**Hand-guided pneumatic manipulator arm for glass sheets**

**Who needs it and why**
- Builders of glass-cutting tables and washing lines, who sell it with their machines.
- One operator must take a sheet from a rack, turn it and lay it on the table. Today two people carry it.
- It must arrive as a complete unit that needs no link to the line's controls.

**Handling**
- 150 kg of glass, with its centre up to 100 mm off the grip's centre.
- Sheets from 0.9 × 0.9 m, held on one face only.
- Works all round its foot, 1.3 to 2.1 m out, measured to the tool's vertical turning axis, at every height.
- Upright sheets: centre 0.7 to 1.7 m above the floor. Tables: 0.7 to 1.0 m high.
- Tilts from upright to flat, and matches racks that lean up to 6°.
- A quarter turn in the sheet's own plane; 270° about the vertical.
- Lifts at up to 0.5 m/s. Raising or lowering by hand takes 50 N at most.
- Controls no higher than 2.0 m.

**Safety and life**
- Grip to EN 13155: at least twice the rated load.
- If the air fails, the arm stays up, the sheet stays held for 5 minutes and can be lowered.
- Parked, it resists a 150 N sideways push at the tool axis.
- 150,000 full-load lifts.

**Site**
- Indoors, 5 to 40 °C, with glass dust and splashed wash water.
- Concrete floor, 250 mm thick; foot within 500 × 500 mm.
- Headroom 3.8 m.
- At most 500 kg without glass, for the customer's forklift.
- Dry air at 6 to 7 bar, 1,100 l/min, from a G1/2 male end. No electricity.

**Business**
- 200 a year.
- Factory cost up to €9,000.

**Design reasoning**

## What the glass does to the arm

The glass weighs 1,472 N. Upright, its centre hangs 179 mm in front of the tool's vertical axis. At full stretch it loads the column with 1.47 kN × 2.65 m = 3.9 kN m; the arm's own weight brings that to an estimated 6.3 kN m.

Head, forearm and tool come to about 117 kg. The lifting joint therefore carries 267 kg × 9.81 × 1.6 m = 4.2 kN m. Weight bends the joints with a vertical axis but doesn't turn them, so the operator can push them unpowered.

## Keeping an off-centre sheet steady

| Choice | Option | Result at the brief's limits |
|---|---|---|
| Suspension | Rope balancer | 1,472 N × 0.1 m = 147 N m swings the sheet. Out |
| | Rigid parallelogram | Keeps the head upright. **Chosen** |
| Balance | Weights alone, 735 mm behind the pivot | Over 600 kg, and can't follow a changing load. Out |
| | Air cylinder | Pressure follows the load. **Chosen** |
| Reach | One fixed arm | Covers one circle only. Out |
| | Arm with elbow | 1.13 m folded, 2.47 m stretched. **Chosen** |
| Structure | Castings | Several patterns to pay off over 200 a year. Out |
| | Stock sections and cut plate, welded | No patterns or dies, which serves the cost aim. **Chosen** |

The links are 1,600 mm long and swing 25° down and 22.3° up: 1,600 × (sin 25° + sin 22.3°) = 1,283 mm of lift. The forearm adds 750 mm beyond the elbow.

## One pressure over the whole lift

The cylinder pushes the lower arm 400 mm out and 90 mm below its axis. Its lever is 367 mm at the bottom, 410 mm level and 381 mm at the top. The load's lever is 1,450, 1,600 and 1,480 mm. Their ratio stays within 1% of its mean, so one pressure balances the 2.6 kN load within about 25 N.

A 160 mm bore at 6 bar gives 12.06 kN × 0.41 m = 4.94 kN m. A 125 mm bore gives 3.0 kN m and fails. Two 21 kg counterweights cancel the two links' own weight, so the air carries only head, forearm, tool and glass.

The lower arm, 100 × 80 × 5 mm box, bends with 2.62 kN × 1.2 m / 45 cm³ = 70 MPa at the cylinder's bracket.

## Joints that bend but turn by hand

| Joint | Support | Brake at 6 bar, friction 0.4 |
|---|---|---|
| Slew | Fixed 90 mm spindle; taper rollers 266 mm apart, 6.3 / 0.266 = 24 kN each | 480 N m |
| Elbow | 50 mm kingpin; 2 kN m gives about 160 MPa at the lower bearing | 195 N m |
| Swivel | Hollow 40 mm spindle, taper rollers | 60 N m |

The slew spindle bends with 90 MPa. It and the kingpin are 42CrMo4. Slew and elbow brakes have floating calipers that grip both faces of the disc; the swivel brake presses on one. Slewing is endless. Buffered stops limit elbow and swivel to 302° and 301°.

The four parallelogram pivots share one design: a 35 mm pin, two roller bearings and shimmed caps. That keeps cost and spares down.

## Gripping, tilting and turning

Four 220 mm cups cover 780 × 810 mm. With friction 0.5 they hold 4 × 32,685 mm² × 0.085 MPa × 0.5 = 5.6 kN upright. Diagonal pairs form two circuits; one alone holds 2.3 kN at minus 70 kPa.

A 100 mm tilt cylinder works a 140 mm crank. It gives 479 N m upright, 659 half way and 449 flat. With the glass 110 mm off centre the need is 287, 388 and 262 N m. Adjustable bolts set both ends; backing the upper ones out by 60 × tan 6° = 6.3 mm gives the rack's lean.

The frame rolls on two ball bearings and locks by a plunger every 18°, so five steps make a quarter turn. A hand-clamped drag must hold an unbalanced sheet while the plunger is out. With 140 N on its lever it gives 5.2 kN × 0.4 × 0.078 m = 162 N m against 147 N m. That is a bare tenth more, so it has to be tested before release, and needs a second shoe if it slips.

## When air or glass is lost

A blocking valve on the lift cylinder shuts and the brakes close when supply drops below 5.2 bar. A push-button valve on the cylinder then lowers the sheet.

Each vacuum circuit has a holding valve. Chest, sealed cross beam, hoses and cups give it about 0.9 l. With that alone, a leak of 0.1 l/min would cost 11 kPa a minute: from minus 85 kPa, five minutes would leave a grip of 1.3 times the glass, not twice, and from minus 70 kPa the sheet would fall. So each cross beam carries a welded tank of 80 × 40 × 2 mm box, 480 mm long, which adds 1.3 l. In five minutes the circuit then loses 0.5 × 101 / 2.2 = 23 kPa. From minus 70 kPa that leaves minus 47 kPa, and four cups hold 4 × 32,685 mm² × 0.047 MPa × 0.5 = 3.07 kN, 2.1 times the glass.

## Air through turning joints

A 16 mm tube rises through the standing slew spindle to a rotary joint and the valve cabinet. Signal tubes run inside arm and forearm. The tool's air line runs outside, with slack bows at lift, elbow and swivel. Signals are air pressure, so a lost one frees nothing. The brakes need air to hold, though: a torn brake tube frees its joint. A pilot-operated non-return valve on each brake cylinder must keep its air in until the signal to free the joint comes. That need is missed so far: the valve's place, and the way of a second tube to each brake for that signal, have to be worked out.

Cylinders, valves, cups, bearings and seals are bought.

## Materials and processes

| Pieces | Material | Process and what it asks |
|---|---|---|
| Column, mast | S235 pipe, 159 × 6 | Sawn, drilled |
| Arms, forearm | S235 box | Sawn or mitred, drilled |
| Fork and head cheeks | S235 plate | Plasma-cut; bearing seats finished after welding |
| Flanges | S235 | Turned from plasma-cut blanks |
| Slew hub, bearing housings | S355 | Turned; housing seats ground or bored after welding |
| Slew spindle, kingpin | 42CrMo4 | Turned, ground |
| Cup frame's rails, beams and tanks | S355 box | Sawn; tanks closed with S235 plate and welded airtight to the beams |
| Brake linings | Moulded phenolic friction sheet | Cut from sheet |
| Vacuum chest | Aluminium 6061-T6 | Milled |
| Cabinet, boxes | DC01 | Laser-cut, folded |

Arm and link bores are finished in one fixture after welding, so that both keep the same 1,600 mm centres.

## Assembly and service

1. Anchor the column; fit disc, hub and spindle.
2. Lower the slew housing on, set its nut, shim the caliper.
3. Add mast, arms, head, lift cylinder and counterweights.
4. Raise the forearm into the head.
5. Build the tool on a bench and hang it with four M10 screws.
6. Hang the cabinet, connect the tubes, set pressures.

For service, the tool's signal tubes part at one coupling, and the valve board comes out whole. Lip seals under the slew, elbow and swivel bearings guard against dust and water.

## Against the brief

| Target | Verdict |
|---|---|
| 150 kg, 100 mm off centre | Tilting met by calculation: under 60% of the torque. Lifting to be tested: 4.2 kN m / 0.41 m / 20,106 mm² = 5.1 bar, only 4% under the overload regulator's 5.3 bar, without friction; its setting has to be worked out once head, forearm and tool are weighed |
| 0.9 m sheets, one face | Met: 780 × 810 mm |
| 1.3 to 2.1 m, all round | Met: 1.13 m inner radius at worst, 2.32 m outer at the lift's lower end |
| Upright centre; tables | Met: 0.57 to 1.85 m; 0.33 to 1.61 m |
| Tilt, lean, quarter turn, 270° | Met: 90°, 6°, 5 × 18°, 301° |
| 0.5 m/s within 1,100 l/min | To be tested; about 920 l/min calculated |
| 50 N by hand | To be tested: 25 N plus seal friction |
| Controls up to 2.0 m | Met: at the top of the lift the buttons are at 1.84 m, the selectors at 1.94 m |
| Twice the load, EN 13155 | To be tested on wet glass; calculated, 3.8 times at minus 85 kPa and 3.1 at minus 70 |
| Air failure, 5 minutes | To be tested: from minus 70 kPa the grip drops to 2.1 times the load by calculation, with a leak of 0.1 l/min a circuit; arm and lowering to be tested too |
| 150 N when parked | To be tested, as it rests on the linings' friction: 194 N at the slew, 260 N at the elbow by calculation; **missed** if a brake tube is torn |
| 150,000 lifts | To be tested: about 160,000 half turns with full load estimated for the column's flange weld |
| Dust, water, 5 to 40 °C | To be tested |
| Foot, headroom | Met: 420 mm square, 3.30 m |
| 500 kg | Met: the pieces add up to about 445 kg |
| Floor, air supply | Air met: G1/2 inlet, no electricity, no link to the line's controls. Floor not shown: four M20 anchors sit 170 mm deep, and 6.3 kN m / (0.364 m × √2) = 12.2 kN can pull at one; the resin's hold in the buyer's concrete has to be worked out |
| €9,000 | Not costed; stock sections and shared pivots serve it, but bought units, material and hours at 200 a year have to be added up before release |

Some weak spots remain. The handle is rigid on the drop tube, so it rises with the load. With 25° of upward swing and a drop of only 70 mm under the outrigger, its selectors would reach 2.41 m. So the lift ends with the cups' centre at 1.85 m, where a sheet gripped 100 mm above its own centre can still rise 50 mm off a rack at 1.70 m, and a drop of 496 mm hangs the handle 0.40 m lower: 2.41 − 0.07 − 0.40 = 1.94 m. The price is paid at the lowest rack, where the buttons are only 0.69 m high. A second set-down button sits on the cabinet, at 1.55 m. If a sheet is lost, flow checks stop the arm, but it may still jump an estimated 0.5 m, as there is no mechanical lift brake. An oil damper that locks upward at about 0.7 m/s must stop it, as one set closer to the lift's 0.5 m/s would catch when its oil is cold; its size and its brackets on mast and arm have to be worked out, and its drag on the hand tested. The swivel brake slips at about 70 N on the loop handle, 0.85 m out. The brief's push at the tool axis doesn't turn it, so the buyer must be asked whether 70 N is enough; if not, it needs a caliper too. The tanks slow each grip, as the ejector has 2.2 l a circuit to empty; how long that takes has to be tested.

The model that follows still lacks the brakes' non-return valves and the damper, and both hold up its release. So do these tests: the five-minute hold on wet glass from minus 70 kPa, with the leak measured, a brake tube cut with the arm parked, a dummy load released at full speed, the drag with the plunger out and a full load 100 mm off centre, and the handle at the lowest table and rack.

design.py (build123d, millimetres) builds the pieces and their assembly, and ends with product, the parts list, where each made piece names the folder of its shop programs. Its other words: bodies: what moves as one, the first standing still; joins: how the copies of a body hold; joints: a tree, each at 0 in the pose drawn; stops: copies that meet at the end of a range; loops: pins that close a linkage; followers: pushed along until they touch; springs: their two ends; cables: drawn only; order: each copy with the way it comes from, and how far; show: about six seconds of the product at work; stands: false if it is held, hung or bolted down; mounted: what a wall, door or bench holds; carries: the load of its use; yearly: how many are made in a year; spec: the ratings, loads, sizes and flows of such a product; drives: what moves each axis; tools: tool points with their payload. Part 1 of 6:

FILE: design.py
"""Column-mounted pneumatic glass manipulator, 150 kg: slew, parallelogram lift, elbow, swivel, tilt and roll."""
import math

from build123d import *


# Stock plate and sheet
T2, T3, T5, T6, T8, T10, T13, T16, T19, T25 = 1.52, 3.04, 4.76, 6.35, 7.94, 9.53, 12.7, 15.88, 19.05, 25.4
SEAM = 0.2  # gap of a spigot that is welded in
PRESS, HUB_PRESS, CAP_PRESS, STRETCH = 0.05, 0.07, 0.09, 0.5  # interference of a press fit, of the slew hub, of a cap that is knocked in, and of rubber
SLIP = 0.04  # play of a pin in its eye
SEAT, NEST = 0.02, 0.03  # a bearing's interference on its shaft (m6) and in its housing (N7)
SLIDE, CREST = 0.02, 0.1  # play of a bearing that slides on its shaft (g6), and of the thread that it passes (6g)
LEAD_IN, VENT_D = 0.6, 3
PLASMA_EDGE, LASER_EDGE, SHEET_EDGE = 1, 0.5, 0.3  # how far cut edges are broken: chamfered on the large plates, brushed on the boxes and tube ends; small pieces are tumbled
GRIND, REBORE, BOSS_STOCK = 0.15, 0.25, 1.2  # stock on a shaft that is ground, in a bore that is finished once it is welded, and in those of the long arms

# Threads: ISO 261, and ISO 228 pipe threads as (diameter, pitch)
PITCH = {4: 0.7, 5: 0.8, 6: 1, 8: 1.25, 10: 1.5, 12: 1.75, 16: 2, 20: 2.5}
CLEAR = {4: 4.5, 5: 5.5, 6: 6.6, 8: 9, 10: 11, 12: 13.5, 16: 17.5, 20: 22}
SUNK = 2.24  # head of an ISO 10642 screw, in diameters
G18, G14, G12, G34 = (9.73, 0.907), (13.16, 1.337), (20.96, 1.814), (26.44, 1.814)
FINE = 1.5  # pitch of glands, plunger and the smaller bearing nuts

BASE_TURN, LIFT_ANGLE, ELBOW_TURN, SWIVEL_TURN, ROLL_TURN = 55, 13, -24, -71, 36
LIFT_SWING, LIFT_TOP, TILT_SWING = 25, 22.3, 90  # the lift's swing down and up from level; it ends with the cups' centre 1.85 m high

# Column
BASE_W, BASE_R, DRAIN_D = 420, 10, 30
ANCHOR_PITCH, ANCHOR_LONG, ANCHOR_SHORT = 364, 170, 45  # M20 rods, bonded 170 deep in the floor and drawn from there up
POST_D, POST_TOP = 159, 1300
POST_WALL = 6  # 60 MPa at full reach
POST_SOCKET, POST_BEVEL = 12, 8  # the tube's socket in its flange, and the bevel that is welded full and capped with a 6 mm fillet
GUSSET_L, GUSSET_H, GUSSET_TOE = 144, 270, 12
FLANGE_D, FLANGE_T, FLANGE_THIN, FLANGE_PCD, FLANGE_BOLTS, RECESS = 228, 20, 16, 198, 8, 4
FAR_SIDE = 135  # where inlet, slew brake and supply tube lie
INLET_Z, INLET_D, INLET_L, INLET_OUT, ADAPTOR_H = 1100, 32, 30, 96, 18  # G1/2 air inlet
MAIN_D = 16  # the supply tube, 16 x 12

# Taper roller bearings, ISO 355 (bore, outside, width, inner ring, outer ring)
SLEW_BEARING, ELBOW_BEARING, SWIVEL_BEARING = (90, 140, 32, 32, 24), (50, 80, 20, 20, 15.5), (40, 68, 19, 19, 14.5)
# Bearing nuts (thread, pitch, outside, height). The first three lie deep in their housings, and are turned and locked from their face
SLEW_NUT, ELBOW_NUT, SWIVEL_NUT, ROLL_NUT = (90, 2, 120, 18), (50, FINE, 70, 14), (40, FINE, 58, 14), (35, FINE, 52, 11)
NOSE_NUT = (32, FINE, 48, 8)  # on the roll spindle's nose; frame and sheet hang on it
NUT_THREAD = 4  # how much longer a spindle's thread is than its nut
# Seals that sit on the shaft, with their lip in the housing (shaft, bore, width)
SLEW_SEAL, ELBOW_SEAL, SWIVEL_SEAL = (110, 140, 12), (62, 80, 10), (50, 68, 8)
SEAL_GAP = 3  # from a seal to its bearing
BALL_BORE, BALL_D, BALL_W = 35, 62, 14  # angular contact ball bearing 7007 and roller bearing NJ 1007

# Slew
SLEW_DISC_D = 310
SLEW_DISC_Z = POST_TOP + FLANGE_T
HUB_Z = SLEW_DISC_Z + T8
PILOT_D, PILOT_H, AIRWAY_D, HOLLOW_D, HOLLOW_L, NECK_D = 100, 14, 25, 36, 260, 126  # the spindle's head and bore, and the hub's neck
NECK_R = 10  # the fillet between the hub's neck and its flange
HOUSING_D, HOUSING_Z, HOUSING_TOP = 172, 1352, 1786
HOUSING_BORE, SLEW_LOW, SLEW_HIGH, SPINDLE_TOP = 130, 1456, 1722, 1773
NIPPLE_Z, NIPPLE_TURN = 1560, 170
CAP_PLUG, CAP_LIP, CAP_HOLE, ROTARY_PITCH = 8, 2, 40, 76
ROTARY_D, ROTARY_H, ROTARY_OUT, ROTARY_FOOT, ROTARY_HEX, ROTARY_RISE, ROTARY_BUSH_D = 56, 80, 62, 8, 32, 14, 14
MAST_Z = HOUSING_TOP - RECESS
MAST_TOP_D, MAST_TOP_T, MAST_TOP_Z, MAST_TOP_RECESS, MAST_VENT = 232, 30, 2222, 10, 25
SUPPLY_Z = HOUSING_TOP + CAP_LIP + ROTARY_OUT
# The tool's air receiver hangs in the mast from two screws; its ports lie behind two holes
RECEIVER_D, RECEIVER_L, RECEIVER_WALL, RECEIVER_FOOT, RECEIVER_PITCH, RECEIVER_PORTS, RECEIVER_HOLE, RECEIVER_NECK = 140, 330, 3, 8, 70, (1945, 2025), 24, 10
RECEIVER_TOP = MAST_TOP_Z + MAST_TOP_RECESS
CONDUIT_CLIP_TURN, CONDUIT_CLIP_Z, CONDUIT_CLIP_H = -80, 2242, 24

# Parallelogram
PIVOT_Z, PIVOT_GAP, LINK_L = 2435, 200, 1600
FORK_W, FORK_IN, FORK_HOLE_D, FORK_HOLE_Z, TIE_W, TIE_RISE = 192, 48, 12, -92, 40, 84
FORK_OUT = FORK_IN + T16
PIVOT_CAP_D, PIVOT_CAP_T, PIVOT_CAP_PCD = 84, 5, 72
PIVOT_CAP_Y = FORK_OUT + T2  # on its shims
BOSS_D, BOSS_L, SPACER_D, SPACER_L, PIN_L, PIN_NECK, PIN_NECK_W, END_FLOAT = 50, 92, 43, 3, 125, 32, 12, 0.2
SET_SCREW_L = 12
BEARING_OUT = BOSS_L / 2 + SPACER_L + BALL_W
ARM_W, ARM_H, ARM_WALL, ARM_R, ARM_NOSE, ARM_TAIL = 80, 100, 5, 10, 36, 790
LINK_W, LINK_H, LINK_WALL, LINK_R, EYE_D, EYE_FLAT = 60, 80, 4, 8, 96, 26
WEIGHT_X, WEIGHT_D, WEIGHT_T, WEIGHT_SINK_D, WEIGHT_SINK = -735, 262, 50, 26, 17
SLEEVE_D, SLEEVE_TAP, WEIGHT_GAP = 36, 30, 0.5
CONDUIT_IN_X, CONDUIT_OUT_X, BRAKE_HOSE_X, HANGER_X, ARM_CLIP_X = 150, 1447, 1570, 1318, 800
HAND_HOLE = (40, 0, 5)  # two plugged holes in the arm's far side, to thread its tubes
ROD_X, ROD_DROP, ROD_LUG_W = 400, 90, 90
CLAMP_L, CLAMP_W, CLAMP_PITCH = 150, 124, (116, 92)
DOWEL_X, DOWEL_D, DOWEL_L = -58, 16, 20  # a spring pin takes the cylinder's push along the arm, up to 8 kN
FOOT_X, FOOT_Z, SHELF_TOP, SHELF_TIP, SHELF_ROOT_W, SHELF_TIP_W = 175, 1434, 1402, 228, 120, 56
LUG_R, LUG_BORE, LUG_BALL_D, LUG_RING_W, LUG_BALL_W = 31, 42, 35.5, 16, 20  # spherical plain bearing GE 25, ISO 12240

# Tie-rod air cylinders. lead: from the rear pin to the cap; shut: between the pins with the rod in
# The lift cylinder is built short, with its maker's own clevises; bore, rod and ties are those of ISO 15552
LIFT_CYL = dict(bore=160, stroke=332, wall=5, rod=40, cap=180, cap_t=42, ties=140, tie=16, lead=42, body=437, gland=28, shut=763,
                pin=25, ear=24, gap=20.2, wide=64, rod_pin=25, rod_gap=20.2, rod_wide=64, fork=130, slot=42, thread=(36, 2), nut=14, port=G12)
LOWERING_TURN, STROKE_VALVE_AT = 90, (-40, 52)  # two more ports in its rear cap
LOWERING_H, LOWERING_TRAVEL, FEELER_D, FEELER_GUIDE, FEELER_TRAVEL, STROKE_VALVE_H = 36, 4, 4, 9, 8, 30  # the stroke valve's feeler stands its travel into the bore
STROKE_PORTS = ((10, 0, 14), (10, 0, 23))
# The tilt cylinder is to ISO 15552, with an MP2 clevis behind and an ISO 8140 clevis on its lengthened rod
TILT_CYL = dict(bore=100, stroke=200, wall=3.5, rod=25, cap=110, cap_t=43, ties=89, tie=10, lead=41, body=338, gland=38, shut=519,
                pin=20, ear=20, gap=60.2, wide=110, rod_pin=20, rod_gap=20.2, rod_wide=40, fork=80, slot=40, thread=(20, FINE), nut=10, port=G12)
# Circlips, DIN 471: shaft -> (thickness, groove's diameter, groove's width)
CIRCLIP = {20: (1.2, 19, 1.3), 25: (1.2, 23.9, 1.3)}
PIN_END, PIN_PLAY = 4, 0.2

# Brakes: a short-stroke cylinder with several pistons in a row presses a lined shoe on a disc. The shoe slides in a bushed guide, which takes the braking force
# At slew and elbow the cylinder stands on a floating caliper, whose lined jaw comes up under the disc. At 6 bar and a friction of 0.4 they hold 480 and 195 N m, the swivel's 60
# gap: from the disc to the shelf; shim: the pack on the guide; top: the caliper's plate on that pack; out: the rod's length outside; way: the cylinder's fixing holes, 6.8 through or tapped M6; port: its place and size
BIG_BRAKE = dict(bore=50, stages=4, side=65.5, ties=46.5, body=128, wide=76, reach=46, rod=16, out=3, thread=10, way=6.8, shoe=30, bush=34, guide=42, shelf=T10, shim=2, top=T13, gap=28, port=(0, 16))
MID_BRAKE = BIG_BRAKE | dict(stages=2, body=68)
SMALL_BRAKE = dict(bore=40, stages=3, side=54.5, ties=38, body=78, wide=58, reach=29, rod=12, out=7, thread=8, way=6, shoe=25, bush=28, guide=36, shelf=T13, shim=0, top=0, gap=26, port=(16, 10))
BRAKE_AIR, LINING_T, SHOE_STUD, BRAKE_PORT_H, GUIDE_AIR, SHOE_BUSH_L, TOMMY_D = 1, 4, 12, 14, 3, 20, 4
JAW_AIR, JAW_W, JAW_NOSE, BRIDGE_X, BRIDGE_W, BRIDGE_PLAY, BEAD = 1, 56, 17, 30, 50, 0.3, 5
CALIPER_SHIM = (BIG_BRAKE["shoe"], BIG_BRAKE["guide"], BIG_BRAKE["shim"])  # DIN 988; picked from 0.5 to 3.5 thick, until both linings have the same air
JAW_Z = -BIG_BRAKE["shim"] - BIG_BRAKE["shelf"] - BIG_BRAKE["gap"] - T8 - JAW_AIR - LINING_T  # the jaw's top, from the shim's
SLEW_BRAKE_R, ELBOW_BRAKE_R, SWIVEL_BRAKE_R = 138, 109, 70
ELBOW_POST, SWIVEL_POST = (22, 20), (18, 16)  # diameter and spigot of the stop posts, welded into the discs

# Head and elbow; heights from the head's lower pivot
HEAD_R, HEAD_BACK, HEAD_NECK, HEAD_TOP, HEAD_BLEND, ELBOW_X = 62, 57, 82, 92, 55, 124
ELBOW_D, ELBOW_FOOT, ELBOW_TOP = 102, -74, 86
ELBOW_BORE, ELBOW_LOW, ELBOW_HIGH, KINGPIN_TOP = 72, -58, 45, 80
HEAD_NOSE = ELBOW_X + ELBOW_D / 2 + T10
HOSE_TAB_X, HOSE_TAB_Z, HOSE_TAB_H, HOSE_RISE = 4, 126, 40, 10  # between the cheeks; the elbow brake's hose starts on it, and points up by this angle
ELBOW_DISC_D, ELBOW_DISC_Z, ELBOW_HUB_D, HUB_SCREWS = 250, -85, 150, (64, 54)
BUFFER_R, BUFFER_D, BUFFER_H, STOP_HEAD_D, STOP_HEAD_H = 101, 48, 11, 25, 2
STOP_BACK, STOP_R, STOP_W, STOP_TIP, STOP_AIR = 30, 72, 50, 96, 2  # the plate that the buffer meets
ELBOW_DOWEL, ELBOW_DOWELS, DOWEL_DEEP = (12, 40), ((-49, -12), (-49, 12)), 20  # spring pins in drilled holes take the stop's 1.7 kN m to the forearm, 17 of their 52 kN each

# Forearm
FORE_W, FORE_WALL, FORE_R, FORE_Z, FORE_L, KNEE, FORE_DROP = 80, 5, 8, -143, 750, 107, -411
ROOT_BACK, ROOT_FRONT, ROOT_R, KEY_Z = 62, 52, 3, 66
ROOT_SPIGOT, ROOT_GAP = 20, 4  # the spigot backs the beam's butt weld, which fills the gap through the whole wall
KINGPIN_HEAD_D, KINGPIN_HEAD_H, KINGPIN_WAY, KINGPIN_FLAT, WAY_D, WAY_Z, KEY_POCKET, KEY_DEEP = 62, 8, 60, 3, 25, 45, 16, 9
FORE_CLIPS, LEG_HOLE_Z = (120, 560), 50
KNEE_L, KNEE_MITRE = KNEE * math.sqrt(2), 45 / 2

# Swivel and drop tube; heights from the tool flange's face, x toward the glass
TOOL_FLANGE_D, TOOL_FLANGE_T, TOOL_PCD, TOOL_PILOT, TOOL_BORE = 140, 13, 116, 3, 66
LEG_L = FORE_Z - KNEE - FORE_DROP - TOOL_FLANGE_T
SWIVEL_D, SWIVEL_FOOT = 82, -150
SWIVEL_BORE, SWIVEL_LOW, SWIVEL_HIGH, SWIVEL_TOP, PLUG_T, SWIVEL_PCD = 60, -137, -39, -5, 6, 64
SWIVEL_DOWEL = (6, 16)  # spring pins in drilled holes
SWIVEL_DISC_D, SWIVEL_DISC_Z, STUD_R, STUD_H, STUD_TURN = 166, -160, 68, 20, 80
CUSHION_D, CUSHION_H, LIP_D, LIP_H = 52, 12, 39, 2
DROP_D, DROP_WALL, DROP_TOP = 83, 5, SWIVEL_DISC_Z - PLUG_T
CROSS_Z, TILT_HOSE_Z, TILT_HOSE_TURN = -188, -620, 75
TILT_HOSE_RISE = 30  # the lower speed valve's mouth points up by this, so that its hose arches and follows the cylinder's swing
TILT_Z, TILT_LUG_H, TILT_LUG_Y, TILT_LUG_R, FOOT_BACK, FOOT_HOLE = -838, 124, 51, 27, 47, 50
LUG_BACK, LUG_HEEL, HEEL_H, HEEL_TOP = 34, 58, 20, 60
DROP_FOOT = TILT_Z + TILT_LUG_H + T13
HINGE_D, HINGE_BUSH_D, HINGE_FLANGE_D, HINGE_FLANGE_T = 25, 32, 39, 3
HINGE_SHIM = (25, 35, 1)  # DIN 988; picked from 0.1 to 2 thick to suit the two weldments
RIG_W, RIG_WALL, RIG_R, RIG_Z, RIG_FRONT, RIG_KNEE, RIG_CUT, RIG_DROP, RIG_HOLE_X = 40, 3, 5, -184, 40, 574, 28, 496, -290  # the drop keeps the controls under 2 m
RIG_Y = (DROP_D + RIG_W) / 2
VALVE_FACE, BRACKET_SIZE = -58, (94, 82)
RIG_PLATE_X, RIG_PLATE_Y = (-70, 52), (VALVE_FACE + T6, 88)
ANCHOR_X, ANCHOR_D, ANCHOR_L, ANCHOR_BORE = -118, 32, 59.6, 23
ANCHOR_Z = RIG_Z - (RIG_W + ANCHOR_D) / 2

# Cradle and frame; x from the drop tube's axis
CRANK_R, CRANK_ANGLE, CRANK_EYE, CRANK_BORE, CRANK_KNEE = 140, 45, 18, 23, (32, 34)
CRADLE_X, CRADLE_TOP, CRADLE_FOOT, CHEEK_TOP, CHEEK_BACK = 29, 118, -60, 105, 32
CRADLE_W = 2 * RIG_Y + T13
ROLL_Z = 58  # above the tilt hinge
TILT_STOP_Y, TILT_STOP_ZS, TILT_STOP_NUT, TILT_STOP_HEAD = 43, (60, -48), 4, 5.3  # M8 bolts that set upright, or a rack's lean of up to 7 degrees, and flat
TILT_STOP_X = CRADLE_X - TILT_STOP_NUT - TILT_STOP_HEAD
DRAG_R, DRAG_WING, DRAG_PAD, DRAG_POCKET, DRAG_TURN, DRAG_SWING = 78, 18, 22, (22.4, 5), 60, 120
LEVER_L, LEVER_H, LEVER_STUD, LEVER_COLLAR, LEVER_HUB = 108, 62, 63, (21, 10), (28, 41)  # the drag's adjustable clamping lever M12
INDEX_R, INDEX_HOLES, INDEX_PIN, INDEX_HOLE, INDEX_DISC_D, INDEX_X, INDEX_WING = 96, 20, 12, 12.5, 220, 47.5, 20
PLUNGER_SIZE, PLUNGER_THREAD, PLUNGER_TRAVEL, PLUNGER_NUT, PLUNGER_GAP = (20, FINE), 33, 12, 10, 0.5
ROLL_REAR, ROLL_COLLAR_D, ROLL_LOW, ROLL_HIGH, ROLL_NOSE, EASE_W = 14, 44, 49, 100, 125, 9
NOSE_SHOULDER = ROLL_HIGH + BALL_W - FINE
ROLL_HUB_D, UNION_BORE, UNION_GROOVE_D, RING_W, RING_CORD, CHANNEL_W = 80, 35.25, 39.2, 3.3, 2.5, 6
RING_BORE, RING_CLEAR_D, RING_CLEAR = 34.5, 54, 0.8
RING_XS, CHANNEL_XS = (67.2, 81.5, 95.8), (74.3, 88.6)
VACUUM_Y, VACUUM_D, BRANCH_D, PORT_DEEP, CHEST_SCREW_Y = 9.5, 5.5, 4, 55, 10.5
FRAME_X = INDEX_X + T13
BEAM_W, BEAM_WALL, RAIL_W, RAIL_WALL, FRAME_R, CUP_PITCH, RAIL_END, PAD_L = 40, 3, 30, 3, 4, (560, 590), 25, 45
CRUSH_D, CRUSH_HOLE = 14, 14.5  # sleeves that keep the screws from crushing the rails
BEAM_Y = (ROLL_HUB_D + BEAM_W) / 2
BEAM_END_L, BEAM_TAP, BEAM_PORT_X = 22, 13, 215
BEAM_L = CUP_PITCH[0] - RAIL_W - 2 * BEAM_END_L
TANK_W, TANK_H, TANK_WALL, TANK_L, TANK_WAY_X, TANK_WAY_D = 80, 40, 2, 480, 180, 10  # a tank on each beam's outer side, and the hole that joins them
CUP_D, CUP_PLATE_D, CUP_BOSS_D, CUP_BOSS_H, CUP_PLATE_T, CUP_H, CUP_FACE, CUP_PORT_R = 220, 178, 36, 14, 10, 43, 175, 62
CUP_RIBS = (25, 50, 75)
CUP_RIB_GAP = 6  # four gaps in each rib let the port draw on the whole face
STEM_HEX, STEM_PLAY, STEM_THREAD, STEM_TAP, GUIDE_D, GUIDE_BORE, GUIDE_FLANGE_D, GUIDE_FLANGE_T = 17, 0.25, 16, 18, 23, 20.2, 30, 3  # the play takes up what the hexagon bar strays
STEM_STUD, STEM_NECK = (16, FINE), 14  # 62 MPa in the neck under 150 kg
STEM_L = CUP_FACE - CUP_H - FRAME_X
SPRING_D, SPRING_WIRE, SPRING_COILS, SPRING_FREE, CUP_TRAVEL = 28, 2, 6, 48, 12  # the four give way at 57 N, and are home at 130
SPRING_L = STEM_L - RAIL_W - GUIDE_FLANGE_T
CHEST_W, CHEST_L, CHEST_H, CHEST_R, CHEST_PILOT, GASKET_T, CHEST_SQUEEZE = 130, 170, 28, 6, 2, 1.5, 1.25
CHEST_WALL, CHEST_RIB, CHEST_FLOOR, POCKET_R, CHEST_SINK_D, CHEST_SINK, SEAT_D, SEAT_H = 10, 13, 7, 9, 9, 13, 9, 1.15
GLASS_SIZE, GLASS_SHIFT = (1190, 950, 8), (-35, 15)

# Sheet boxes: length, width, depth
CABINET, DOOR_DEPTH, DOOR_GAP, CABINET_AT = (300, 362, 161), 18, 1, (-28, -100, 1549)
SADDLE_W, SADDLE_PITCH = 150, (110, 260)
BOARD_SIZE, BOARD_X, STUD_PITCH, HEAD_HOLE = (250, 320), 15, (220, 296), 12
HINGE_PITCH, DOOR_HINGE_D, DOOR_HINGE_L, DOOR_PIN = 240, 10, 50, (6, 45)
LOCK_X, LOCK_D, LOCK_L, CAM_L, CAM_W, CAM_SQUARE, CATCH_SIZE, CAM_PLAY = 88, 19, 30, 50, 18, 8, (24, 50), 0.6
CONDUIT_AT, LINE_AT, RED_AT, GAUGES_AT = (13, 90), (-8, 66), (32, 23), ((-42, 86), (-113, 86))
MAIN_AT, BACK_AT, PILOT_AT = (-128, 95), (-128, -110), (8, 23)  # supply, slew brake and lift cylinder tubes
SET_DOWN_AT = (0, 120)  # the second set-down button, in the cabinet's left wall
VALVE_BOX, VALVE_BOX_Z, VALVE_LINE_X, VALVE_REAR = (170, 100, 88), -254, 42, ((-48, 64), (-14, 54))
HANDLE_BOX, HANDLE_LEAN, HANDLE_HANG, RIG_END_W, RIG_END_PITCH = (255, 210, 100), 20, 60, 70, 54
RIG_MITRE = (90 - HANDLE_LEAN) / 4
RIG_KNEE_L = 2 * RIG_CUT * math.cos(math.radians(2 * RIG_MITRE))
LINE_SIDE, LID_LIP = 20, 6  # where the tool's air line enters the valve box's lid, and how far the lid stands over
STRIP_W, VALVE_STRIP, HANDLE_STRIP = 14, (150, 110), (190, 150)  # length and screws' pitch of the strips that hold a lid
LOOP_D, LOOP_WALL, LOOP_W, LOOP_R, LOOP_Z, LOOP_LUG, LOOP_LUG_X, LOOP_SCREW_Z = 22, 2, 350, 44, 130, (25, 85), 75, 70
LOOP_H = HANDLE_BOX[1] + 2 * T6 + LOOP_D
BUTTONS_AT, SELECTORS_AT, BUTTON_D = tuple((x, -55) for x in range(-81, 82, 54)), ((-85, 50), (85, 50)), 22  # set-down, lift, grip and release; tilt and park
WHISTLE_AT, WHISTLE_H = (0, 0), 24
HANDLE_BOARD, HANDLE_STUDS = (150, 80), ((-66, 0), (66, 0))
GUARD, SMALL_GUARD, LARGE_GUARD = (29, 24, 25), (8, 4.5, 7), (FOOT_HOLE, 45, 12)  # rubber bushes that keep the tubes off steel edges (hole, bore, length)
GUARD_HOLE = GUARD[0]
GROMMET_HOLE, MAIN_HOLE, CONDUIT_D, HOSE_D, BUNDLE_D, HANDLE_BUNDLE_D, RED_D, GLAND_H = 20, 25, 22, 16, 10, 13, 12, 46

# Bought valves: size, pitch of the two M4 holes in the base, and push-in ports on top as (x, y, tube)
FILTER = dict(size=(64, 64, 60), pitch=44, ports=((-17, -6, MAIN_D), (17, 20, RED_D), (0, 22, 8), (-18, 20, 6), (0, 4, 4), (18, -22, 4)))
SUPPLY_VALVE = dict(size=(22, 64, 30), pitch=40, ports=((0, -8, 4), (0, 25, 3), (0, 14, 3), (0, 3, 4)))
REGULATOR = dict(size=(44, 50, 44), pitch=34, ports=((-12, 0, 6), (12, 0, 6)))
RELAY = dict(size=(60, 60, 45), pitch=44, ports=((16, 18, RED_D), (-22, 22, 4), (-6, 8, 4), (-21, 8, 6), (-8, 22, 4)))
LOAD_VALVE = dict(size=(48, 56, 50), pitch=36, ports=((-14, -18, 6), (0, -18, 6), (14, -18, 6), (14, 0, 4), (-12, 18, 3), (12, 18, 3)))
WEIGHING_VALVE = dict(size=(28, 64, 30), pitch=40, ports=((0, -9, 6), (0, -23, 6), (-6, 10, 3), (6, 10, 3), (-6, 23, 3), (6, 23, 3)))
SELECTOR = dict(size=(22, 64, 30), pitch=40, ports=((0, -25, 6), (0, -12, 6), (0, 1, 4), (0, 13, 4), (0, 25, 3)))
SHUTTLE = dict(size=(30, 38, 30), pitch=24, ports=tuple((x, y, 3) for x in (-9, 0, 9) for y in (12, 0, -12))[:-1] + ((9, -12, 4),))
BRAKE_VALVE = dict(size=(22, 64, 30), pitch=40, ports=((0, -24, 4), (0, -12, 3), (0, 0, 4), (0, 12, 4), (0, 24, 4)))
PRESSURE_VALVE = dict(size=(22, 50, 30), pitch=34, ports=((0, 16, 3), (0, -16, 4), (0, 0, 3)))
ALARM_VALVE = dict(size=(44, 64, 20), pitch=40, ports=tuple((x, y, 3) for y in (-24, 0, 24) for x in (-14, 14)))
MANIFOLD = dict(size=(24, 90, 28), pitch=60, ports=((0, -36, 6), (0, -21, 6), (0, -6, 6), (0, 9, 4), (0, 23, 4), (0, 36, 3)))
TOOL_MANIFOLD = dict(size=(18, 64, 20), pitch=40, ports=((0, -22, 8), (0, -8, 4), (0, 3, 4), (0, 25, 3), (0, 14, 3)))
HANDLE_MANIFOLD = dict(size=(18, 64, 20), pitch=40, ports=tuple((0, y, 3) for y in range(-24, 25, 12)))
COUPLING = dict(size=(22, 64, 30), pitch=40, ports=tuple((x, y, 3) for x in (-5, 5) for y in range(-20, 21, 10)))
EJECTOR = dict(size=(44, 64, 30), pitch=40, ports=((-12, -24, 4), (-12, 2, 3), (-12, 13, 3), (-12, 24, 3), (12, -10, 6), (12, 3, 6)))
TILT_VALVE = dict(size=(24, 64, 30), pitch=40, ports=((0, -24, 4), (0, -11, 6), (-6, 6, 3), (6, 6, 3), (0, 22, 6)))
RESERVOIR = dict(size=(80, 200, 84), pitch=120, ports=((0, 60, 6),))
PORT_H, CHECK_Y, CHECK_H, RELAY_INLET, RELAY_CHECK_H, WHISTLE_Y, HOLDING_L, SENSE_PORT = 6, -50, 24, (-14, -14), 36, -24, 28, (12, 0, 9)
CABINET_VALVES = dict(reservoir=(-68, -10), filter=(6, -34), manifold=(18, 106), empty=(66, -92), limit=(116, -92), selector=(51, 22), weighing=(79, 22), brake=(44, 92), relay=(110, 88),
                      landed=(67, 88), supply=(-8, 92), load=(-58, 122), shuttle=(104, 140))
TOOL_VALVES = dict(ejector=(-55, 0), tilt=(-14, 0), coupling=(14, 0), manifold=(VALVE_LINE_X, 0))
HANDLE_VALVES = dict(manifold=(-46, 0), alarm=(30, 0))
# The vacuum valve sits on the cradle's back, under the hinge, with a gauge for each circuit; its ports are in its upper edge
VACUUM_VALVE, VACUUM_VALVE_Z = dict(size=(64, 44, 20), pitch=18), -38
VACUUM_PORTS, VACUUM_GAUGES_AT = (-VACUUM_Y, VACUUM_Y, -19, 0, 19), ((-17, -2), (17, -2))  # the two circuits; empty, air and ready

LOW, HIGH = (Align.CENTER, Align.CENTER, Align.MIN), (Align.CENTER, Align.CENTER, Align.MAX)
TO_X, TO_BACK, TO_Y, TO_NEAR, FLIP = Rot(0, 90, 0), Rot(0, -90, 0), Rot(-90, 0, 0), Rot(90, 0, 0), Rot(180, 0, 0)  # z to +x, -x, +y, -y, -z
ACROSS = Location(Plane.YZ)  # x to +y, y to +z, z to +x


def polar(r, angle):
    return r * math.cos(math.radians(angle)), r * math.sin(math.radians(angle))


def circle_of(pcd, count, start=0):
    return [polar(pcd / 2, start + 360 * k / count) for k in range(count)]


def corners(x_pitch, y_pitch):
    return [(sx * x_pitch / 2, sy * y_pitch / 2) for sx in (-1, 1) for sy in (-1, 1)]


FLANGE_HOLES = circle_of(FLANGE_PCD, FLANGE_BOLTS, 180 / FLANGE_BOLTS)
CAP_HOLES = circle_of(PIVOT_CAP_PCD, 4, 45)
TOOL_HOLES = circle_of(TOOL_PCD, 4)
SWIVEL_HOLES, SWIVEL_DOWELS = circle_of(SWIVEL_PCD, 4, 45), circle_of(SWIVEL_PCD, 4)
CHEST_HOLES = [(x * (CHEST_W - CHEST_WALL) / 2, y * (CHEST_L - CHEST_WALL) / 2) for x in (-1, 0, 1) for y in (-1, 0, 1) if x or y]
SADDLE_HOLES = [(x - CABINET_AT[0], y) for x, y in corners(*SADDLE_PITCH)]
VALVE_LID_HOLES = corners(VALVE_STRIP[1], VALVE_BOX[1] - 2 * T2 - STRIP_W)
PANEL_HOLES = corners(HANDLE_BOX[0] - 2 * T2 - STRIP_W, HANDLE_STRIP[1])
STUD_HOLES = [(x + BOARD_X, y) for x, y in corners(*STUD_PITCH)]
CRANK_PIN = polar(CRANK_R, 180 + CRANK_ANGLE)


def meet(r1, r2, apart):
    """The angle about an axis between two centres that lie at r1 and r2 from it."""
    return math.degrees(math.acos((r1 ** 2 + r2 ** 2 - apart ** 2) / (2 * r1 * r2)))


ELBOW_SWING = round(180 - math.degrees(math.asin((STOP_W + BUFFER_D) / 2 / BUFFER_R)), 1)
SWIVEL_SWING = round(180 - meet(STUD_R, SWIVEL_BRAKE_R, (SWIVEL_POST[0] + CUSHION_D) / 2), 1)
TILT_STOPS = [(side * TILT_STOP_Y, z - ROLL_Z) for z in TILT_STOP_ZS for side in (-1, 1)]


def feet(valve, x=0, y=0):
    return [(x, y + side * valve["pitch"] / 2) for side in (-1, 1)]


BOARD_VALVES = dict(reservoir=RESERVOIR, filter=FILTER, manifold=MANIFOLD, empty=REGULATOR, limit=REGULATOR, selector=SELECTOR, weighing=WEIGHING_VALVE, brake=BRAKE_VALVE, relay=RELAY,
                    landed=PRESSURE_VALVE, supply=SUPPLY_VALVE, load=LOAD_VALVE, shuttle=SHUTTLE)
TOOL_BOX_VALVES = dict(ejector=EJECTOR, tilt=TILT_VALVE, coupling=COUPLING, manifold=TOOL_MANIFOLD)
HANDLE_BOX_VALVES = dict(manifold=HANDLE_MANIFOLD, alarm=ALARM_VALVE)
VACUUM_HOLES = feet(VACUUM_VALVE, 0, VACUUM_VALVE_Z - ROLL_Z)
BOARD_HOLES, VALVE_HOLES, HANDLE_HOLES = [[hole for name, valve in valves.items() for hole in feet(valve, *places[name])]
                                          for valves, places in ((BOARD_VALVES, CABINET_VALVES), (TOOL_BOX_VALVES, TOOL_VALVES), (HANDLE_BOX_VALVES, HANDLE_VALVES))]


# Features that many pieces share

def section(points):
    """Half section through (radius, z) points, to be revolved about z."""
    with BuildSketch(Plane.XZ) as half:
        Polygon(*points, align=None)
    return half.sketch


def stepped(outside, inside=(), start=0, edge=0.5):
    """Half section of a turned piece: outside and inside are (diameter, up to z) from start. Every outer corner is chamfered by edge."""
    def chain(steps):
        starts = [start] + [z for _, z in steps]
        return [Vector(d / 2, z) for (d, end), begin in zip(steps, starts) for z in (begin, end)]

    outline, points = chain(outside) + chain(inside or [(0, outside[-1][1])])[::-1], []
    for before, corner, after in zip(outline[-1:] + outline, outline, outline[1:] + outline[:1]):
        come, go = corner - before, after - corner
        size = min(edge, round(0.4 * min(come.length, go.length), 1))
        broken = corner.X > 0 and come.cross(go).Z > 0 and size > 0.1
        points += [corner - come.normalized() * size, corner + go.normalized() * size] if broken else [corner]
    return section([(p.X, p.Y) for p in points])


def groove(inner, outer, z, width):
    """Cuts a ring groove that is centred on z."""
    revolve(section([(inner / 2, z - width / 2), (outer / 2, z - width / 2), (outer / 2, z + width / 2), (inner / 2, z + width / 2)]), Axis.Z, mode=Mode.SUBTRACT)


def relief(d, low, high):
    """Eases a spindle from low to high, with a gentle ramp at each end."""
    revolve(section([(d / 2 - 0.5, low + 2), (d / 2 + 0.5, low - 2), (d / 2 + 0.5, high + 2), (d / 2 - 0.5, high - 2)]), Axis.Z, mode=Mode.SUBTRACT)


def bore(d, depth):
    """Cuts a hole down from each current location."""
    Cylinder(d / 2, depth, align=HIGH, mode=Mode.SUBTRACT)


def tapped(d, depth, pitch=None):
    """Cuts a blind tapped hole; the drill goes two pitches further."""
    pitch = pitch or PITCH[d]
    bore(d, depth)
    bore(round(d - pitch, 1), depth + 2 * pitch)


def countersunk(d, depth):
    """Cuts a hole for an ISO 10642 screw."""
    bore(CLEAR[d], depth)
    Cone(CLEAR[d] / 2, SUNK * d / 2, (SUNK * d - CLEAR[d]) / 2, align=HIGH, mode=Mode.SUBTRACT)


def seat_hole(d, thickness, both=False):
    """Cuts a bored seat through a plate at each current location, with a lead-in on top or on both faces."""
    Hole(d / 2)
    with Locations((0, 0, thickness), *[FLIP] * both):
        Cone(d / 2, d / 2 + LEAD_IN, LEAD_IN, align=HIGH, mode=Mode.SUBTRACT)


def spindle_seats(bearing, nut, low, top):
    """The steps of a spindle from its lower bearing up: that cone is pressed on, and the upper one slides under its nut."""
    d = bearing[0]
    return [(d + SEAT, low + 2 * bearing[2]), (d - SLIDE, top - nut[3] - NUT_THREAD), (d - CREST, top)]


def hexagon(across, z=0):
    with BuildSketch(Plane.XY.offset(z)) as flats:
        RegularPolygon(across / 2, 6, major_radius=False)
    return flats.sketch


def box_section(width, height, wall, radius, x):
    """Section of a hollow tube that runs along x."""
    with BuildSketch(Plane.YZ.offset(x)) as ring:
        RectangleRounded(width, height, radius)
        RectangleRounded(width - 2 * wall, height - 2 * wall, radius - wall, mode=Mode.SUBTRACT)
    return ring.sketch


def mitre(x, angle, keep):
    """Saws a tube through its axis at x; the cut leans toward +x by angle as it rises."""
    split(bisect_by=Plane((x, 0, 0), z_dir=(math.cos(math.radians(angle)), 0, -math.sin(math.radians(angle)))), keep=keep)


def tray(length, width, depth):
    """An open box of folded sheet, standing on z = 0. The bends' inner radius is one thickness; the corners are welded."""
    bend = 2 * T2
    with BuildPart() as box:
        for plane, span, run, ear in ((Plane.YZ, width, length, length), (Plane.XZ, length, width, width - 2 * T2 - 2 * SEAM)):
            with BuildSketch(plane) as channel:
                RectangleRounded(span, 2 * depth, bend, align=(Align.CENTER, Align.MIN))
                offset(amount=-T2, mode=Mode.SUBTRACT)
                Rectangle(span, depth, align=(Align.CENTER, Align.MIN), mode=Mode.INTERSECT)
            extrude(amount=run / 2 - bend, both=True)
            with BuildSketch(plane):
                with Locations(*[(side * (span - T2) / 2, bend + T2) for side in (-1, 1)]):
                    Rectangle(T2, depth - bend - T2, align=(Align.CENTER, Align.MIN))
            extrude(amount=ear / 2, both=True)
        rim = [edge for edge in box.edges().group_by(Axis.Z)[-1] if edge.length > bend]
        laps = box.edges().filter_by(Axis.Z).group_by(Axis.Y)
        chamfer(rim + [edge for edge in laps[0] + laps[-1] if edge.length > bend], SHEET_EDGE)
    return box.part


# Column

def make_base_plate():
    with BuildPart() as plate:
        with BuildSketch():
            RectangleRounded(BASE_W, BASE_W, BASE_R)
            Circle(DRAIN_D / 2, mode=Mode.SUBTRACT)
        extrude(amount=T19)
        chamfer(plate.faces().sort_by(Axis.Z)[-1].outer_wire().edges(), PLASMA_EDGE)
        with Locations(*corners(ANCHOR_PITCH, ANCHOR_PITCH)):
            Hole(CLEAR[20] / 2)
    return plate.part


def make_column_tube():
    with BuildPart() as tube:
        Cylinder(POST_D / 2, POST_TOP + POST_SOCKET - T19, align=LOW)
        Hole(POST_D / 2 - POST_WALL)
        with Locations(Pos(POST_D / 2, 0, INLET_Z - T19) * TO_X):
            bore(INLET_D, POST_D / 4)
    return tube.part


def make_gusset():
    with BuildPart() as gusset:
        with BuildSketch():
            Polygon((GUSSET_TOE, 0), (GUSSET_L, 0), (GUSSET_L, GUSSET_TOE), (GUSSET_TOE / 2, GUSSET_H), (0, GUSSET_H), (0, GUSSET_TOE), align=None)
        extrude(amount=T10)
    return gusset.part


def make_inlet_boss():
    with BuildPart() as boss:
        revolve(stepped([(INLET_D - SEAM, INLET_L)]), Axis.Z)
        Hole(G12[0] / 2)
    return boss.part


def make_column_flange():
    with BuildPart() as flange:
        revolve(stepped([(FLANGE_D, FLANGE_T)], [(POST_D + 2 * SEAM, POST_SOCKET), (PILOT_D, FLANGE_T)], edge=1), Axis.Z)
        Cone(POST_D / 2 + SEAM + POST_BEVEL, POST_D / 2 + SEAM, POST_BEVEL, align=LOW, mode=Mode.SUBTRACT)
        with Locations(*FLANGE_HOLES):
            Hole(CLEAR[12] / 2)
    return flange.part


# Slew

def make_slew_disc():
    with BuildPart() as disc:
        with BuildSketch():
            Circle(SLEW_DISC_D / 2)
            Circle(PILOT_D / 2 + SEAM, mode=Mode.SUBTRACT)
            with Locations(*FLANGE_HOLES):
                Circle(CLEAR[12] / 2, mode=Mode.SUBTRACT)
        extrude(amount=T8)
        chamfer(disc.edges().filter_by(GeomType.CIRCLE).group_by(SortBy.RADIUS)[-1], LASER_EDGE)
    return disc.part


def make_slew_hub():
    """Shrunk on the spindle. The fit presses with 37 MPa; the arm's 6.3 kN m ask 25 of it at its ends."""
    height = SLEW_LOW - HUB_Z
    with BuildPart() as hub:
        revolve(stepped([(FLANGE_D, FLANGE_T), (NECK_D, height - SEAL_GAP - SLEW_SEAL[2]), (SLEW_SEAL[0], height)], [(SLEW_BEARING[0], height)], edge=1), Axis.Z)
        fillet(hub.edges().filter_by(GeomType.CIRCLE).filter_by_position(Axis.Z, FLANGE_T - SEAM, FLANGE_T + SEAM).sort_by(SortBy.RADIUS)[0], NECK_R)
        with Locations(*FLANGE_HOLES):
            Hole(12 / 2)
    return hub.part


def make_slew_spindle():
    """Stands still, with 90 MPa of bending at full reach; the supply tube rises through it to the rotary joint in its G3/4 end."""
    d, low, top = SLEW_BEARING[0], SLEW_LOW - HUB_Z, SPINDLE_TOP - HUB_Z
    with BuildPart() as spindle:
        revolve(stepped([(PILOT_D - 0.1, 0), (d + HUB_PRESS, low - 1), *spindle_seats(SLEW_BEARING, SLEW_NUT, low, top)], start=-PILOT_H, edge=1.5), Axis.Z)
        relief(d, low + SLEW_BEARING[2] + 2, SLEW_HIGH - HUB_Z)
        Hole(AIRWAY_D / 2)
        with Locations(Pos(0, 0, -PILOT_H) * FLIP):
            bore(HOLLOW_D, HOLLOW_L)
        with Locations((0, 0, top)):
            bore(G34[0], 20)
    return spindle.part


def make_slew_housing():
    d, top = SLEW_BEARING[1] - NEST, HOUSING_TOP - HOUSING_Z
    with BuildPart() as housing:
        revolve(stepped([(HOUSING_D, top)], [(d, SLEW_LOW + SLEW_BEARING[2] - HOUSING_Z), (HOUSING_BORE, SLEW_HIGH - HOUSING_Z), (d, top)], edge=1), Axis.Z)
        with Locations(Rot(0, 0, NIPPLE_TURN) * Pos(HOUSING_D / 2, 0, NIPPLE_Z - HOUSING_Z) * TO_X):
            bore(8, HOUSING_D / 4)
    return housing.part


def make_housing_flange():
    with BuildPart() as flange:
        revolve(stepped([(FLANGE_D, FLANGE_THIN)], [(HOUSING_D + SEAM, FLANGE_THIN)], edge=1), Axis.Z)
        with Locations(*FLANGE_HOLES):
            Hole(12 / 2)
    return flange.part


def make_slew_cap():
    """Closes the housing, and turns the rotary joint with it through two rubber bushes"""
    d = SLEW_BEARING[1] - NEST
    with BuildPart() as cap:
        revolve(stepped([(d + CAP_PRESS, 0), (SLEW_BEARING[1] + 4, CAP_LIP)], [(CAP_HOLE, CAP_LIP)], start=-CAP_PLUG), Axis.Z)
        with GridLocations(0, ROTARY_PITCH, 1, 2):
            Hole(6 / 2)
    return cap.part


def make_cylinder_shelf():
    with BuildPart() as shelf:
        with BuildSketch() as outline:
            Polygon((0, -SHELF_ROOT_W / 2), (HOUSING_D / 2, -SHELF_ROOT_W / 2), (SHELF_TIP, -SHELF_TIP_W / 2), (SHELF_TIP, SHELF_TIP_W / 2),
                    (HOUSING_D / 2, SHELF_ROOT_W / 2), (0, SHELF_ROOT_W / 2), align=None)
            fillet(outline.vertices().group_by(Axis.X)[-1], BASE_R)
            Circle(HOUSING_D / 2, mode=Mode.SUBTRACT)
        extrude(amount=T19)
    return shelf.part


def make_foot_lug():
    """Takes the lift cylinder's rear pin, and stiffens the shelf. The clevis clears a weld of 8 mm."""
    reach, drop = FOOT_X - HOUSING_D / 2, FOOT_Z - SHELF_TOP
    with BuildPart() as lug:
        with BuildSketch():
            Polygon((-reach, -drop), (LUG_R, -drop), (LUG_R, 0), (0, 0), (0, LUG_R), (-reach, LUG_R), align=None)
            Circle(LUG_R)
        extrude(amount=T16)
        seat_hole(LUG_BORE - NEST, T16)
    return lug.part


def make_saddle():
    """Holds the cabinet on the slew housing"""
    with BuildPart() as saddle:
        with BuildSketch():
            with Locations((0, CABINET_AT[1])):
                Rectangle(SADDLE_W, SADDLE_W / 3, align=(Align.CENTER, Align.MIN))
            Circle(HOUSING_D / 2, mode=Mode.SUBTRACT)
        extrude(amount=T13)
        with Locations(*[Pos(side * SADDLE_PITCH[0] / 2, CABINET_AT[1], T13 / 2) * TO_NEAR for side in (-1, 1)]):
            tapped(6, 14)
    return saddle.part


# Brakes

def brake_shelf(brake, radius, root, hollow):
    """Carries a brake at radius from the joint's axis; its root fits a housing's round or a flat face. A caliper's bridge slides in the notch."""
    with BuildPart() as shelf:
        with BuildSketch() as outline:
            back = 0 if hollow else root
            with Locations((back, 0)):
                Rectangle(radius + brake["reach"] - back, brake["wide"], align=(Align.MIN, Align.CENTER))
            fillet(outline.vertices().group_by(Axis.X)[-1], 6)
            if hollow:
                Circle(root, mode=Mode.SUBTRACT)
            with Locations((radius, 0)):
                Circle(brake["guide"] / 2 + SEAM, mode=Mode.SUBTRACT)
                if brake["top"]:
                    with Locations((BRIDGE_X - BEAD, 0)):
                        Rectangle(brake["reach"], BRIDGE_W + 2 * BRIDGE_PLAY, align=(Align.MIN, Align.CENTER), mode=Mode.SUBTRACT)
                else:
                    with Locations(*corners(brake["ties"], brake["ties"])):
                        Circle(CLEAR[6] / 2, mode=Mode.SUBTRACT)
        extrude(amount=brake["shelf"])
    return shelf.part


def make_slew_brake_shelf():
    return brake_shelf(BIG_BRAKE, SLEW_BRAKE_R, HOUSING_D / 2, True)


def make_elbow_brake_shelf():
    return brake_shelf(MID_BRAKE, ELBOW_BRAKE_R, HEAD_NOSE - ELBOW_X, False)


def make_swivel_brake_shelf():
    return brake_shelf(SMALL_BRAKE, SWIVEL_BRAKE_R, SWIVEL_D / 2, True)


def guide_length(brake):
    return brake["gap"] + brake["shelf"] - GUIDE_AIR


def shoe_guide(brake, *lip):
    """Welded into the shelf from below, and flush with its top."""
    with BuildPart() as guide:
        revolve(stepped([*lip, (brake["guide"], guide_length(brake))], [(brake["bush"], guide_length(brake))]), Axis.Z)
    return guide.part


def make_big_guide():
    return shoe_guide(BIG_BRAKE)


def make_small_guide():
    """Its lip keeps the swivel's buffer on"""
    return shoe_guide(SMALL_BRAKE, (LIP_D, LIP_H))


def shoe_height(brake):
    return brake["gap"] + brake["shelf"] + brake["shim"] + brake["top"] - brake["out"] - LINING_T - BRAKE_AIR


def brake_shoe(brake):
    """A tommy bar screws it on and off while its cylinder is lifted"""
    d = brake["thread"]
    with BuildPart() as shoe:
        revolve(stepped([(brake["shoe"] - 2 * SLIP, 0), (d, SHOE_STUD)], start=-shoe_height(brake), edge=0.8), Axis.Z)
        groove(d - 2, d, 1.5, 3)
        with Locations(Pos(0, 0, -1.5 * TOMMY_D) * TO_X):
            Hole(TOMMY_D / 2)
    return shoe.part


def make_big_shoe():
    return brake_shoe(BIG_BRAKE)


def make_small_shoe():
    return brake_shoe(SMALL_BRAKE)


def brake_lining(brake):
    """Moulded friction sheet with a friction of 0.4, cut like a laminate"""
    with BuildPart() as lining:
        Cylinder(brake["shoe"] / 2 - 2 * SEAM, LINING_T, align=LOW)
    return lining.part


def make_big_lining():
    return brake_lining(BIG_BRAKE)


def make_small_lining():
    return brake_lining(SMALL_BRAKE)


def caliper_plate(nose, width):
    """Reaches from nose inside the shoe's axis out past the bridge and its weld."""
    with BuildSketch() as outline:
        with Locations((-nose, 0)):
            RectangleRounded(nose + BRIDGE_X + T13 + BEAD, width, 5, align=(Align.MIN, Align.CENTER))
    return outline.sketch


def make_caliper_top():
    """Lies on its shims until the brake closes, and slides on the shoe."""
    side, ties = BIG_BRAKE["side"], BIG_BRAKE["ties"]
    with BuildPart() as top:
        extrude(caliper_plate(side / 2, side), T13)
        seat_hole(BIG_BRAKE["shoe"], T13)
        with Locations(*corners(ties, ties)):
            Hole(6 / 2)
    return top.part


def make_caliper_bridge():
    with BuildPart() as bridge:
        Box(BRIDGE_W, -JAW_Z, T13, align=(Align.CENTER, Align.MAX, Align.MIN))
    return bridge.part


def make_caliper_jaw():
    with BuildPart() as jaw:
        extrude(caliper_plate(JAW_NOSE, JAW_W), T10)
    return jaw.part


# Mast and fork

def make_mast_flange():
    with BuildPart() as flange:
        revolve(stepped([(FLANGE_D, FLANGE_THIN)], [(HOUSING_D + SEAM, RECESS + 0.5), (POST_D - 2 * POST_WALL + 1, FLANGE_THIN)], edge=1), Axis.Z)
        with Locations(*FLANGE_HOLES):
            Hole(CLEAR[12] / 2)
    return flange.part

def make_mast_tube():
    foot = MAST_Z + FLANGE_THIN
    with BuildPart() as tube:
        Cylinder(POST_D / 2, MAST_TOP_Z + MAST_TOP_RECESS - foot, align=LOW)
        Hole(POST_D / 2 - POST_WALL)
        with Locations(Pos(POST_D / 2, 0, SUPPLY_Z - foot) * TO_X):  # two fingers reach the rotary joint's tube through it
            bore(LARGE_GUARD[0], POST_D / 4)
        with Locations(*[Pos(POST_D / 2, 0, z - foot) * TO_X for z in RECEIVER_PORTS]):
            bore(RECEIVER_HOLE, POST_D / 4)
    return tube.part


def make_mast_top():
    with BuildPart() as top:
        revolve(stepped([(MAST_TOP_D, MAST_TOP_T)], [(POST_D + 2 * SEAM, MAST_TOP_RECESS), (MAST_VENT, MAST_TOP_T)], edge=1), Axis.Z)
        with Locations(Pos(MAST_TOP_D / 2, 0, CONDUIT_CLIP_Z - MAST_TOP_Z) * TO_X):
            tapped(5, 8)
        with Locations(*circle_of(RECEIVER_PITCH, 2, -CONDUIT_CLIP_TURN)):
            Hole(CLEAR[8] / 2)
    return top.part


def pivot_seats():
    """Cuts a cheek's two bearing seats, each with the tapped holes of its cap."""
    with Locations((0, 0), (0, PIVOT_GAP)):
        seat_hole(BALL_D - NEST, T16, both=True)
        with Locations(*CAP_HOLES):
            Hole(5 / 2)


def make_fork_cheek():
    foot = MAST_TOP_Z + MAST_TOP_T - PIVOT_Z
    with BuildPart() as cheek:
        with BuildSketch():
            with Locations((0, foot)):
                Rectangle(FORK_W, PIVOT_GAP - foot, align=(Align.CENTER, Align.MIN))
            with Locations((0, PIVOT_GAP)):
                Circle(FORK_W / 2)
        extrude(amount=T16)
        chamfer(cheek.edges().filter_by(Plane.XY), PLASMA_EDGE)
        pivot_seats()
        with Locations((0, FORK_HOLE_Z)):
            Hole(FORK_HOLE_D / 2)
    return cheek.part


def make_fork_tie():
    with BuildPart() as tie:
        Box(TIE_W, 2 * FORK_IN, T10, align=LOW)
    return tie.part


# Pivots of the parallelogram

def make_pivot_pin():
    """The set screw bears in its neck"""
    with BuildPart() as pin:
        revolve(stepped([(BALL_BORE + SEAT, PIN_L / 2)], start=-PIN_L / 2, edge=1), Axis.Z)
        groove(PIN_NECK, BOSS_D, 0, PIN_NECK_W)
    return pin.part


def make_pivot_spacer():
    """Its rim keeps the grease in the bearing"""
    with BuildPart() as spacer:
        revolve(stepped([(BALL_D - 1, SPACER_L - 0.6), (SPACER_D, SPACER_L)], [(BALL_BORE + SEAM, SPACER_L)], edge=0.3), Axis.Z)
    return spacer.part


def make_pivot_cap():
    """Its spigot stops the bearing's outer ring."""
    spigot = BEARING_OUT + END_FLOAT - PIVOT_CAP_Y
    with BuildPart() as cap:
        revolve(stepped([(BALL_D - SEAM, 0), (PIVOT_CAP_D, PIVOT_CAP_T)], [(BALL_D - 7, 1.5), (0, PIVOT_CAP_T)], start=spigot, edge=0.25), Axis.Z)
        with Locations(*CAP_HOLES):
            Hole(CLEAR[5] / 2)
    return cap.part


def make_pivot_shim():
    """Leaves of 0.3 to 0.9 are added or taken out until the arm has its end float, whatever width the welded cheeks have."""
    with BuildPart() as shim:
        with BuildSketch():
            Circle(PIVOT_CAP_D / 2)
            Circle(BALL_D / 2 + SEAM, mode=Mode.SUBTRACT)
            with Locations(*CAP_HOLES):
                Circle(CLEAR[5] / 2, mode=Mode.SUBTRACT)
        extrude(amount=T2)
    return shim.part


# Lower arm and upper link

def make_arm_tube():
    with BuildPart() as tube:
        extrude(box_section(ARM_W, ARM_H, ARM_WALL, ARM_R, -ARM_TAIL), ARM_TAIL + LINK_L + ARM_NOSE)
        for x, d in ((0, BOSS_D), (LINK_L, BOSS_D), (WEIGHT_X, SLEEVE_D)):
            with Locations(Pos(x, -ARM_W / 2, 0) * TO_NEAR):
                bore(d, ARM_W)
        with Locations((0, 0, ARM_H / 2), (LINK_L, 0, ARM_H / 2)):  # for the pins' set screws
            bore(CLEAR[12], ARM_WALL)
        with Locations(Pos(CONDUIT_IN_X, -ARM_W / 2, 0) * TO_NEAR, Pos(CONDUIT_OUT_X, 0, -ARM_H / 2) * FLIP):
            bore(25, ARM_WALL)
        with Locations(*[Pos(x, ARM_W / 2, 0) * TO_Y for x in (CONDUIT_IN_X, CONDUIT_OUT_X)]):
            bore(HAND_HOLE[0], ARM_WALL)
        with Locations(Pos(ROD_X + DOWEL_X, 0, -ARM_H / 2) * FLIP):
            bore(DOWEL_D, ARM_WALL)
        with Locations((BRAKE_HOSE_X, 0, ARM_H / 2)):  # for the elbow brake's tube
            bore(SMALL_GUARD[0], ARM_WALL)
        with Locations(Pos(HANGER_X, 0, -ARM_H / 2) * FLIP, Pos(ARM_CLIP_X, ARM_W / 2, 0) * TO_Y):
            bore(5, ARM_WALL)
    return tube.part


def make_arm_end():
    with BuildPart() as end:
        with BuildSketch():
            RectangleRounded(ARM_W - ARM_WALL, ARM_H - ARM_WALL, ARM_R - ARM_WALL / 2)
        extrude(amount=T3)
    return end.part


def make_arm_boss():
    with BuildPart() as boss:
        revolve(stepped([(BOSS_D - SEAM, BOSS_L / 2)], [(BALL_BORE + SEAT + SLIP, BOSS_L / 2)], start=-BOSS_L / 2), Axis.Z)
        with Locations(Pos(0, BOSS_D / 2, 0) * TO_Y):
            bore(6, BOSS_D / 2)
    return boss.part


def make_weight_sleeve():
    with BuildPart() as sleeve:
        revolve(stepped([(SLEEVE_D - SEAM, BOSS_L / 2)], start=-BOSS_L / 2), Axis.Z)
        Hole((16 - PITCH[16]) / 2)
        with Locations((0, 0, BOSS_L / 2), Pos(0, 0, -BOSS_L / 2) * FLIP):
            bore(16, SLEEVE_TAP)
    return sleeve.part


def make_counterweight():
    """Sits on the sleeve's end; the wider step clears the sleeve's weld."""
    with BuildPart() as weight:
        revolve(stepped([(WEIGHT_D, WEIGHT_T)], [(SLEEVE_D + 14, 3), (SLEEVE_D, (BOSS_L - ARM_W) / 2 - WEIGHT_GAP), (CLEAR[16], WEIGHT_T - WEIGHT_SINK), (WEIGHT_SINK_D, WEIGHT_T)], edge=1), Axis.Z)
    return weight.part


def clamp_plate(thickness):
    with BuildPart() as plate:
        with BuildSketch():
            RectangleRounded(CLAMP_L, CLAMP_W, 6)
            with Locations(*corners(*CLAMP_PITCH)):
                Circle(CLEAR[10] / 2, mode=Mode.SUBTRACT)
        extrude(amount=thickness)
    return plate.part


def make_clamp_top():
    return clamp_plate(T10)


def make_clamp_base():
    with BuildPart() as base:
        add(clamp_plate(T13))
        with Locations((DOWEL_X, 0)):
            Hole(DOWEL_D / 2)
    return base.part


def make_rod_lug():
    rise = ROD_DROP - ARM_H / 2 - T13
    with BuildPart() as lug:
        with BuildSketch():
            Polygon((-LUG_R, 0), (LUG_R, 0), (ROD_LUG_W / 2, rise), (-ROD_LUG_W / 2, rise), align=None)
            Circle(LUG_R)
            split(bisect_by=Plane.XZ.offset(-rise))
        extrude(amount=T16)
        seat_hole(LUG_BORE - NEST, T16)
    return lug.part


def make_link_tube():
    with BuildPart() as tube:
        extrude(box_section(LINK_W, LINK_H, LINK_WALL, LINK_R, EYE_FLAT), LINK_L - 2 * EYE_FLAT)
        with Locations(Pos(EYE_D, 0, -LINK_H / 2) * FLIP):
            bore(VENT_D, LINK_WALL)
    return tube.part


def make_link_eye():
    with BuildPart() as eye:
        revolve(stepped([(BOSS_D, -LINK_W / 2), (EYE_D, LINK_W / 2), (BOSS_D, BOSS_L / 2)], [(BALL_BORE + SEAT + SLIP, BOSS_L / 2)], start=-BOSS_L / 2), Axis.Z)
        split(bisect_by=Plane.YZ.offset(EYE_FLAT), keep=Keep.BOTTOM)
        with Locations(Pos(-EYE_D / 2, 0, 0) * TO_BACK):
            bore(6, EYE_D / 2)
            bore(CLEAR[8], (EYE_D - PIN_NECK) / 2 - SET_SCREW_L)
    return eye.part


def clevis_pin(d, grip):
    """A plain pin with a DIN 471 groove at each side of grip."""
    _, root, width = CIRCLIP[d]
    half = (grip + PIN_PLAY) / 2
    with BuildPart() as pin:
        revolve(stepped([(d - SLIP, half + width + PIN_END)], start=-half - width - PIN_END, edge=1), Axis.Z)
        for side in (-1, 1):
            groove(root, d, side * (half + width / 2), width)
    return pin.part


def make_cylinder_pin():
    return clevis_pin(LIFT_CYL["pin"], LIFT_CYL["wide"])


# Head and elbow

def make_head_cheek():
    shoulder = polar(HEAD_R, 10)
    with BuildPart() as cheek:
        with BuildSketch() as outline:
            Polygon((0, -HEAD_R), (HEAD_NOSE, -HEAD_R), (HEAD_NOSE, HEAD_TOP), (HEAD_NECK, HEAD_TOP), (shoulder[0], PIVOT_GAP + shoulder[1]),
                    (-HEAD_BACK, PIVOT_GAP), (-HEAD_BACK, 0), align=None)
            fillet(outline.vertices().sort_by_distance((HEAD_NECK, HEAD_TOP, 0))[0], HEAD_BLEND)
            with Locations((0, 0), (0, PIVOT_GAP)):
                Circle(HEAD_R)
        extrude(amount=T16)
        chamfer(cheek.edges().filter_by(Plane.XY), PLASMA_EDGE)
        pivot_seats()
    return cheek.part


def make_elbow_housing():
    d = ELBOW_BEARING[1] - NEST
    with BuildPart() as housing:
        revolve(stepped([(ELBOW_D, ELBOW_TOP)], [(d, ELBOW_LOW + ELBOW_BEARING[2]), (ELBOW_BORE, ELBOW_HIGH), (d, ELBOW_TOP)], start=ELBOW_FOOT, edge=1), Axis.Z)
        Box(ELBOW_D, 2 * FORK_IN, 2 * ELBOW_TOP, mode=Mode.INTERSECT)  # flats for the cheeks
    return housing.part
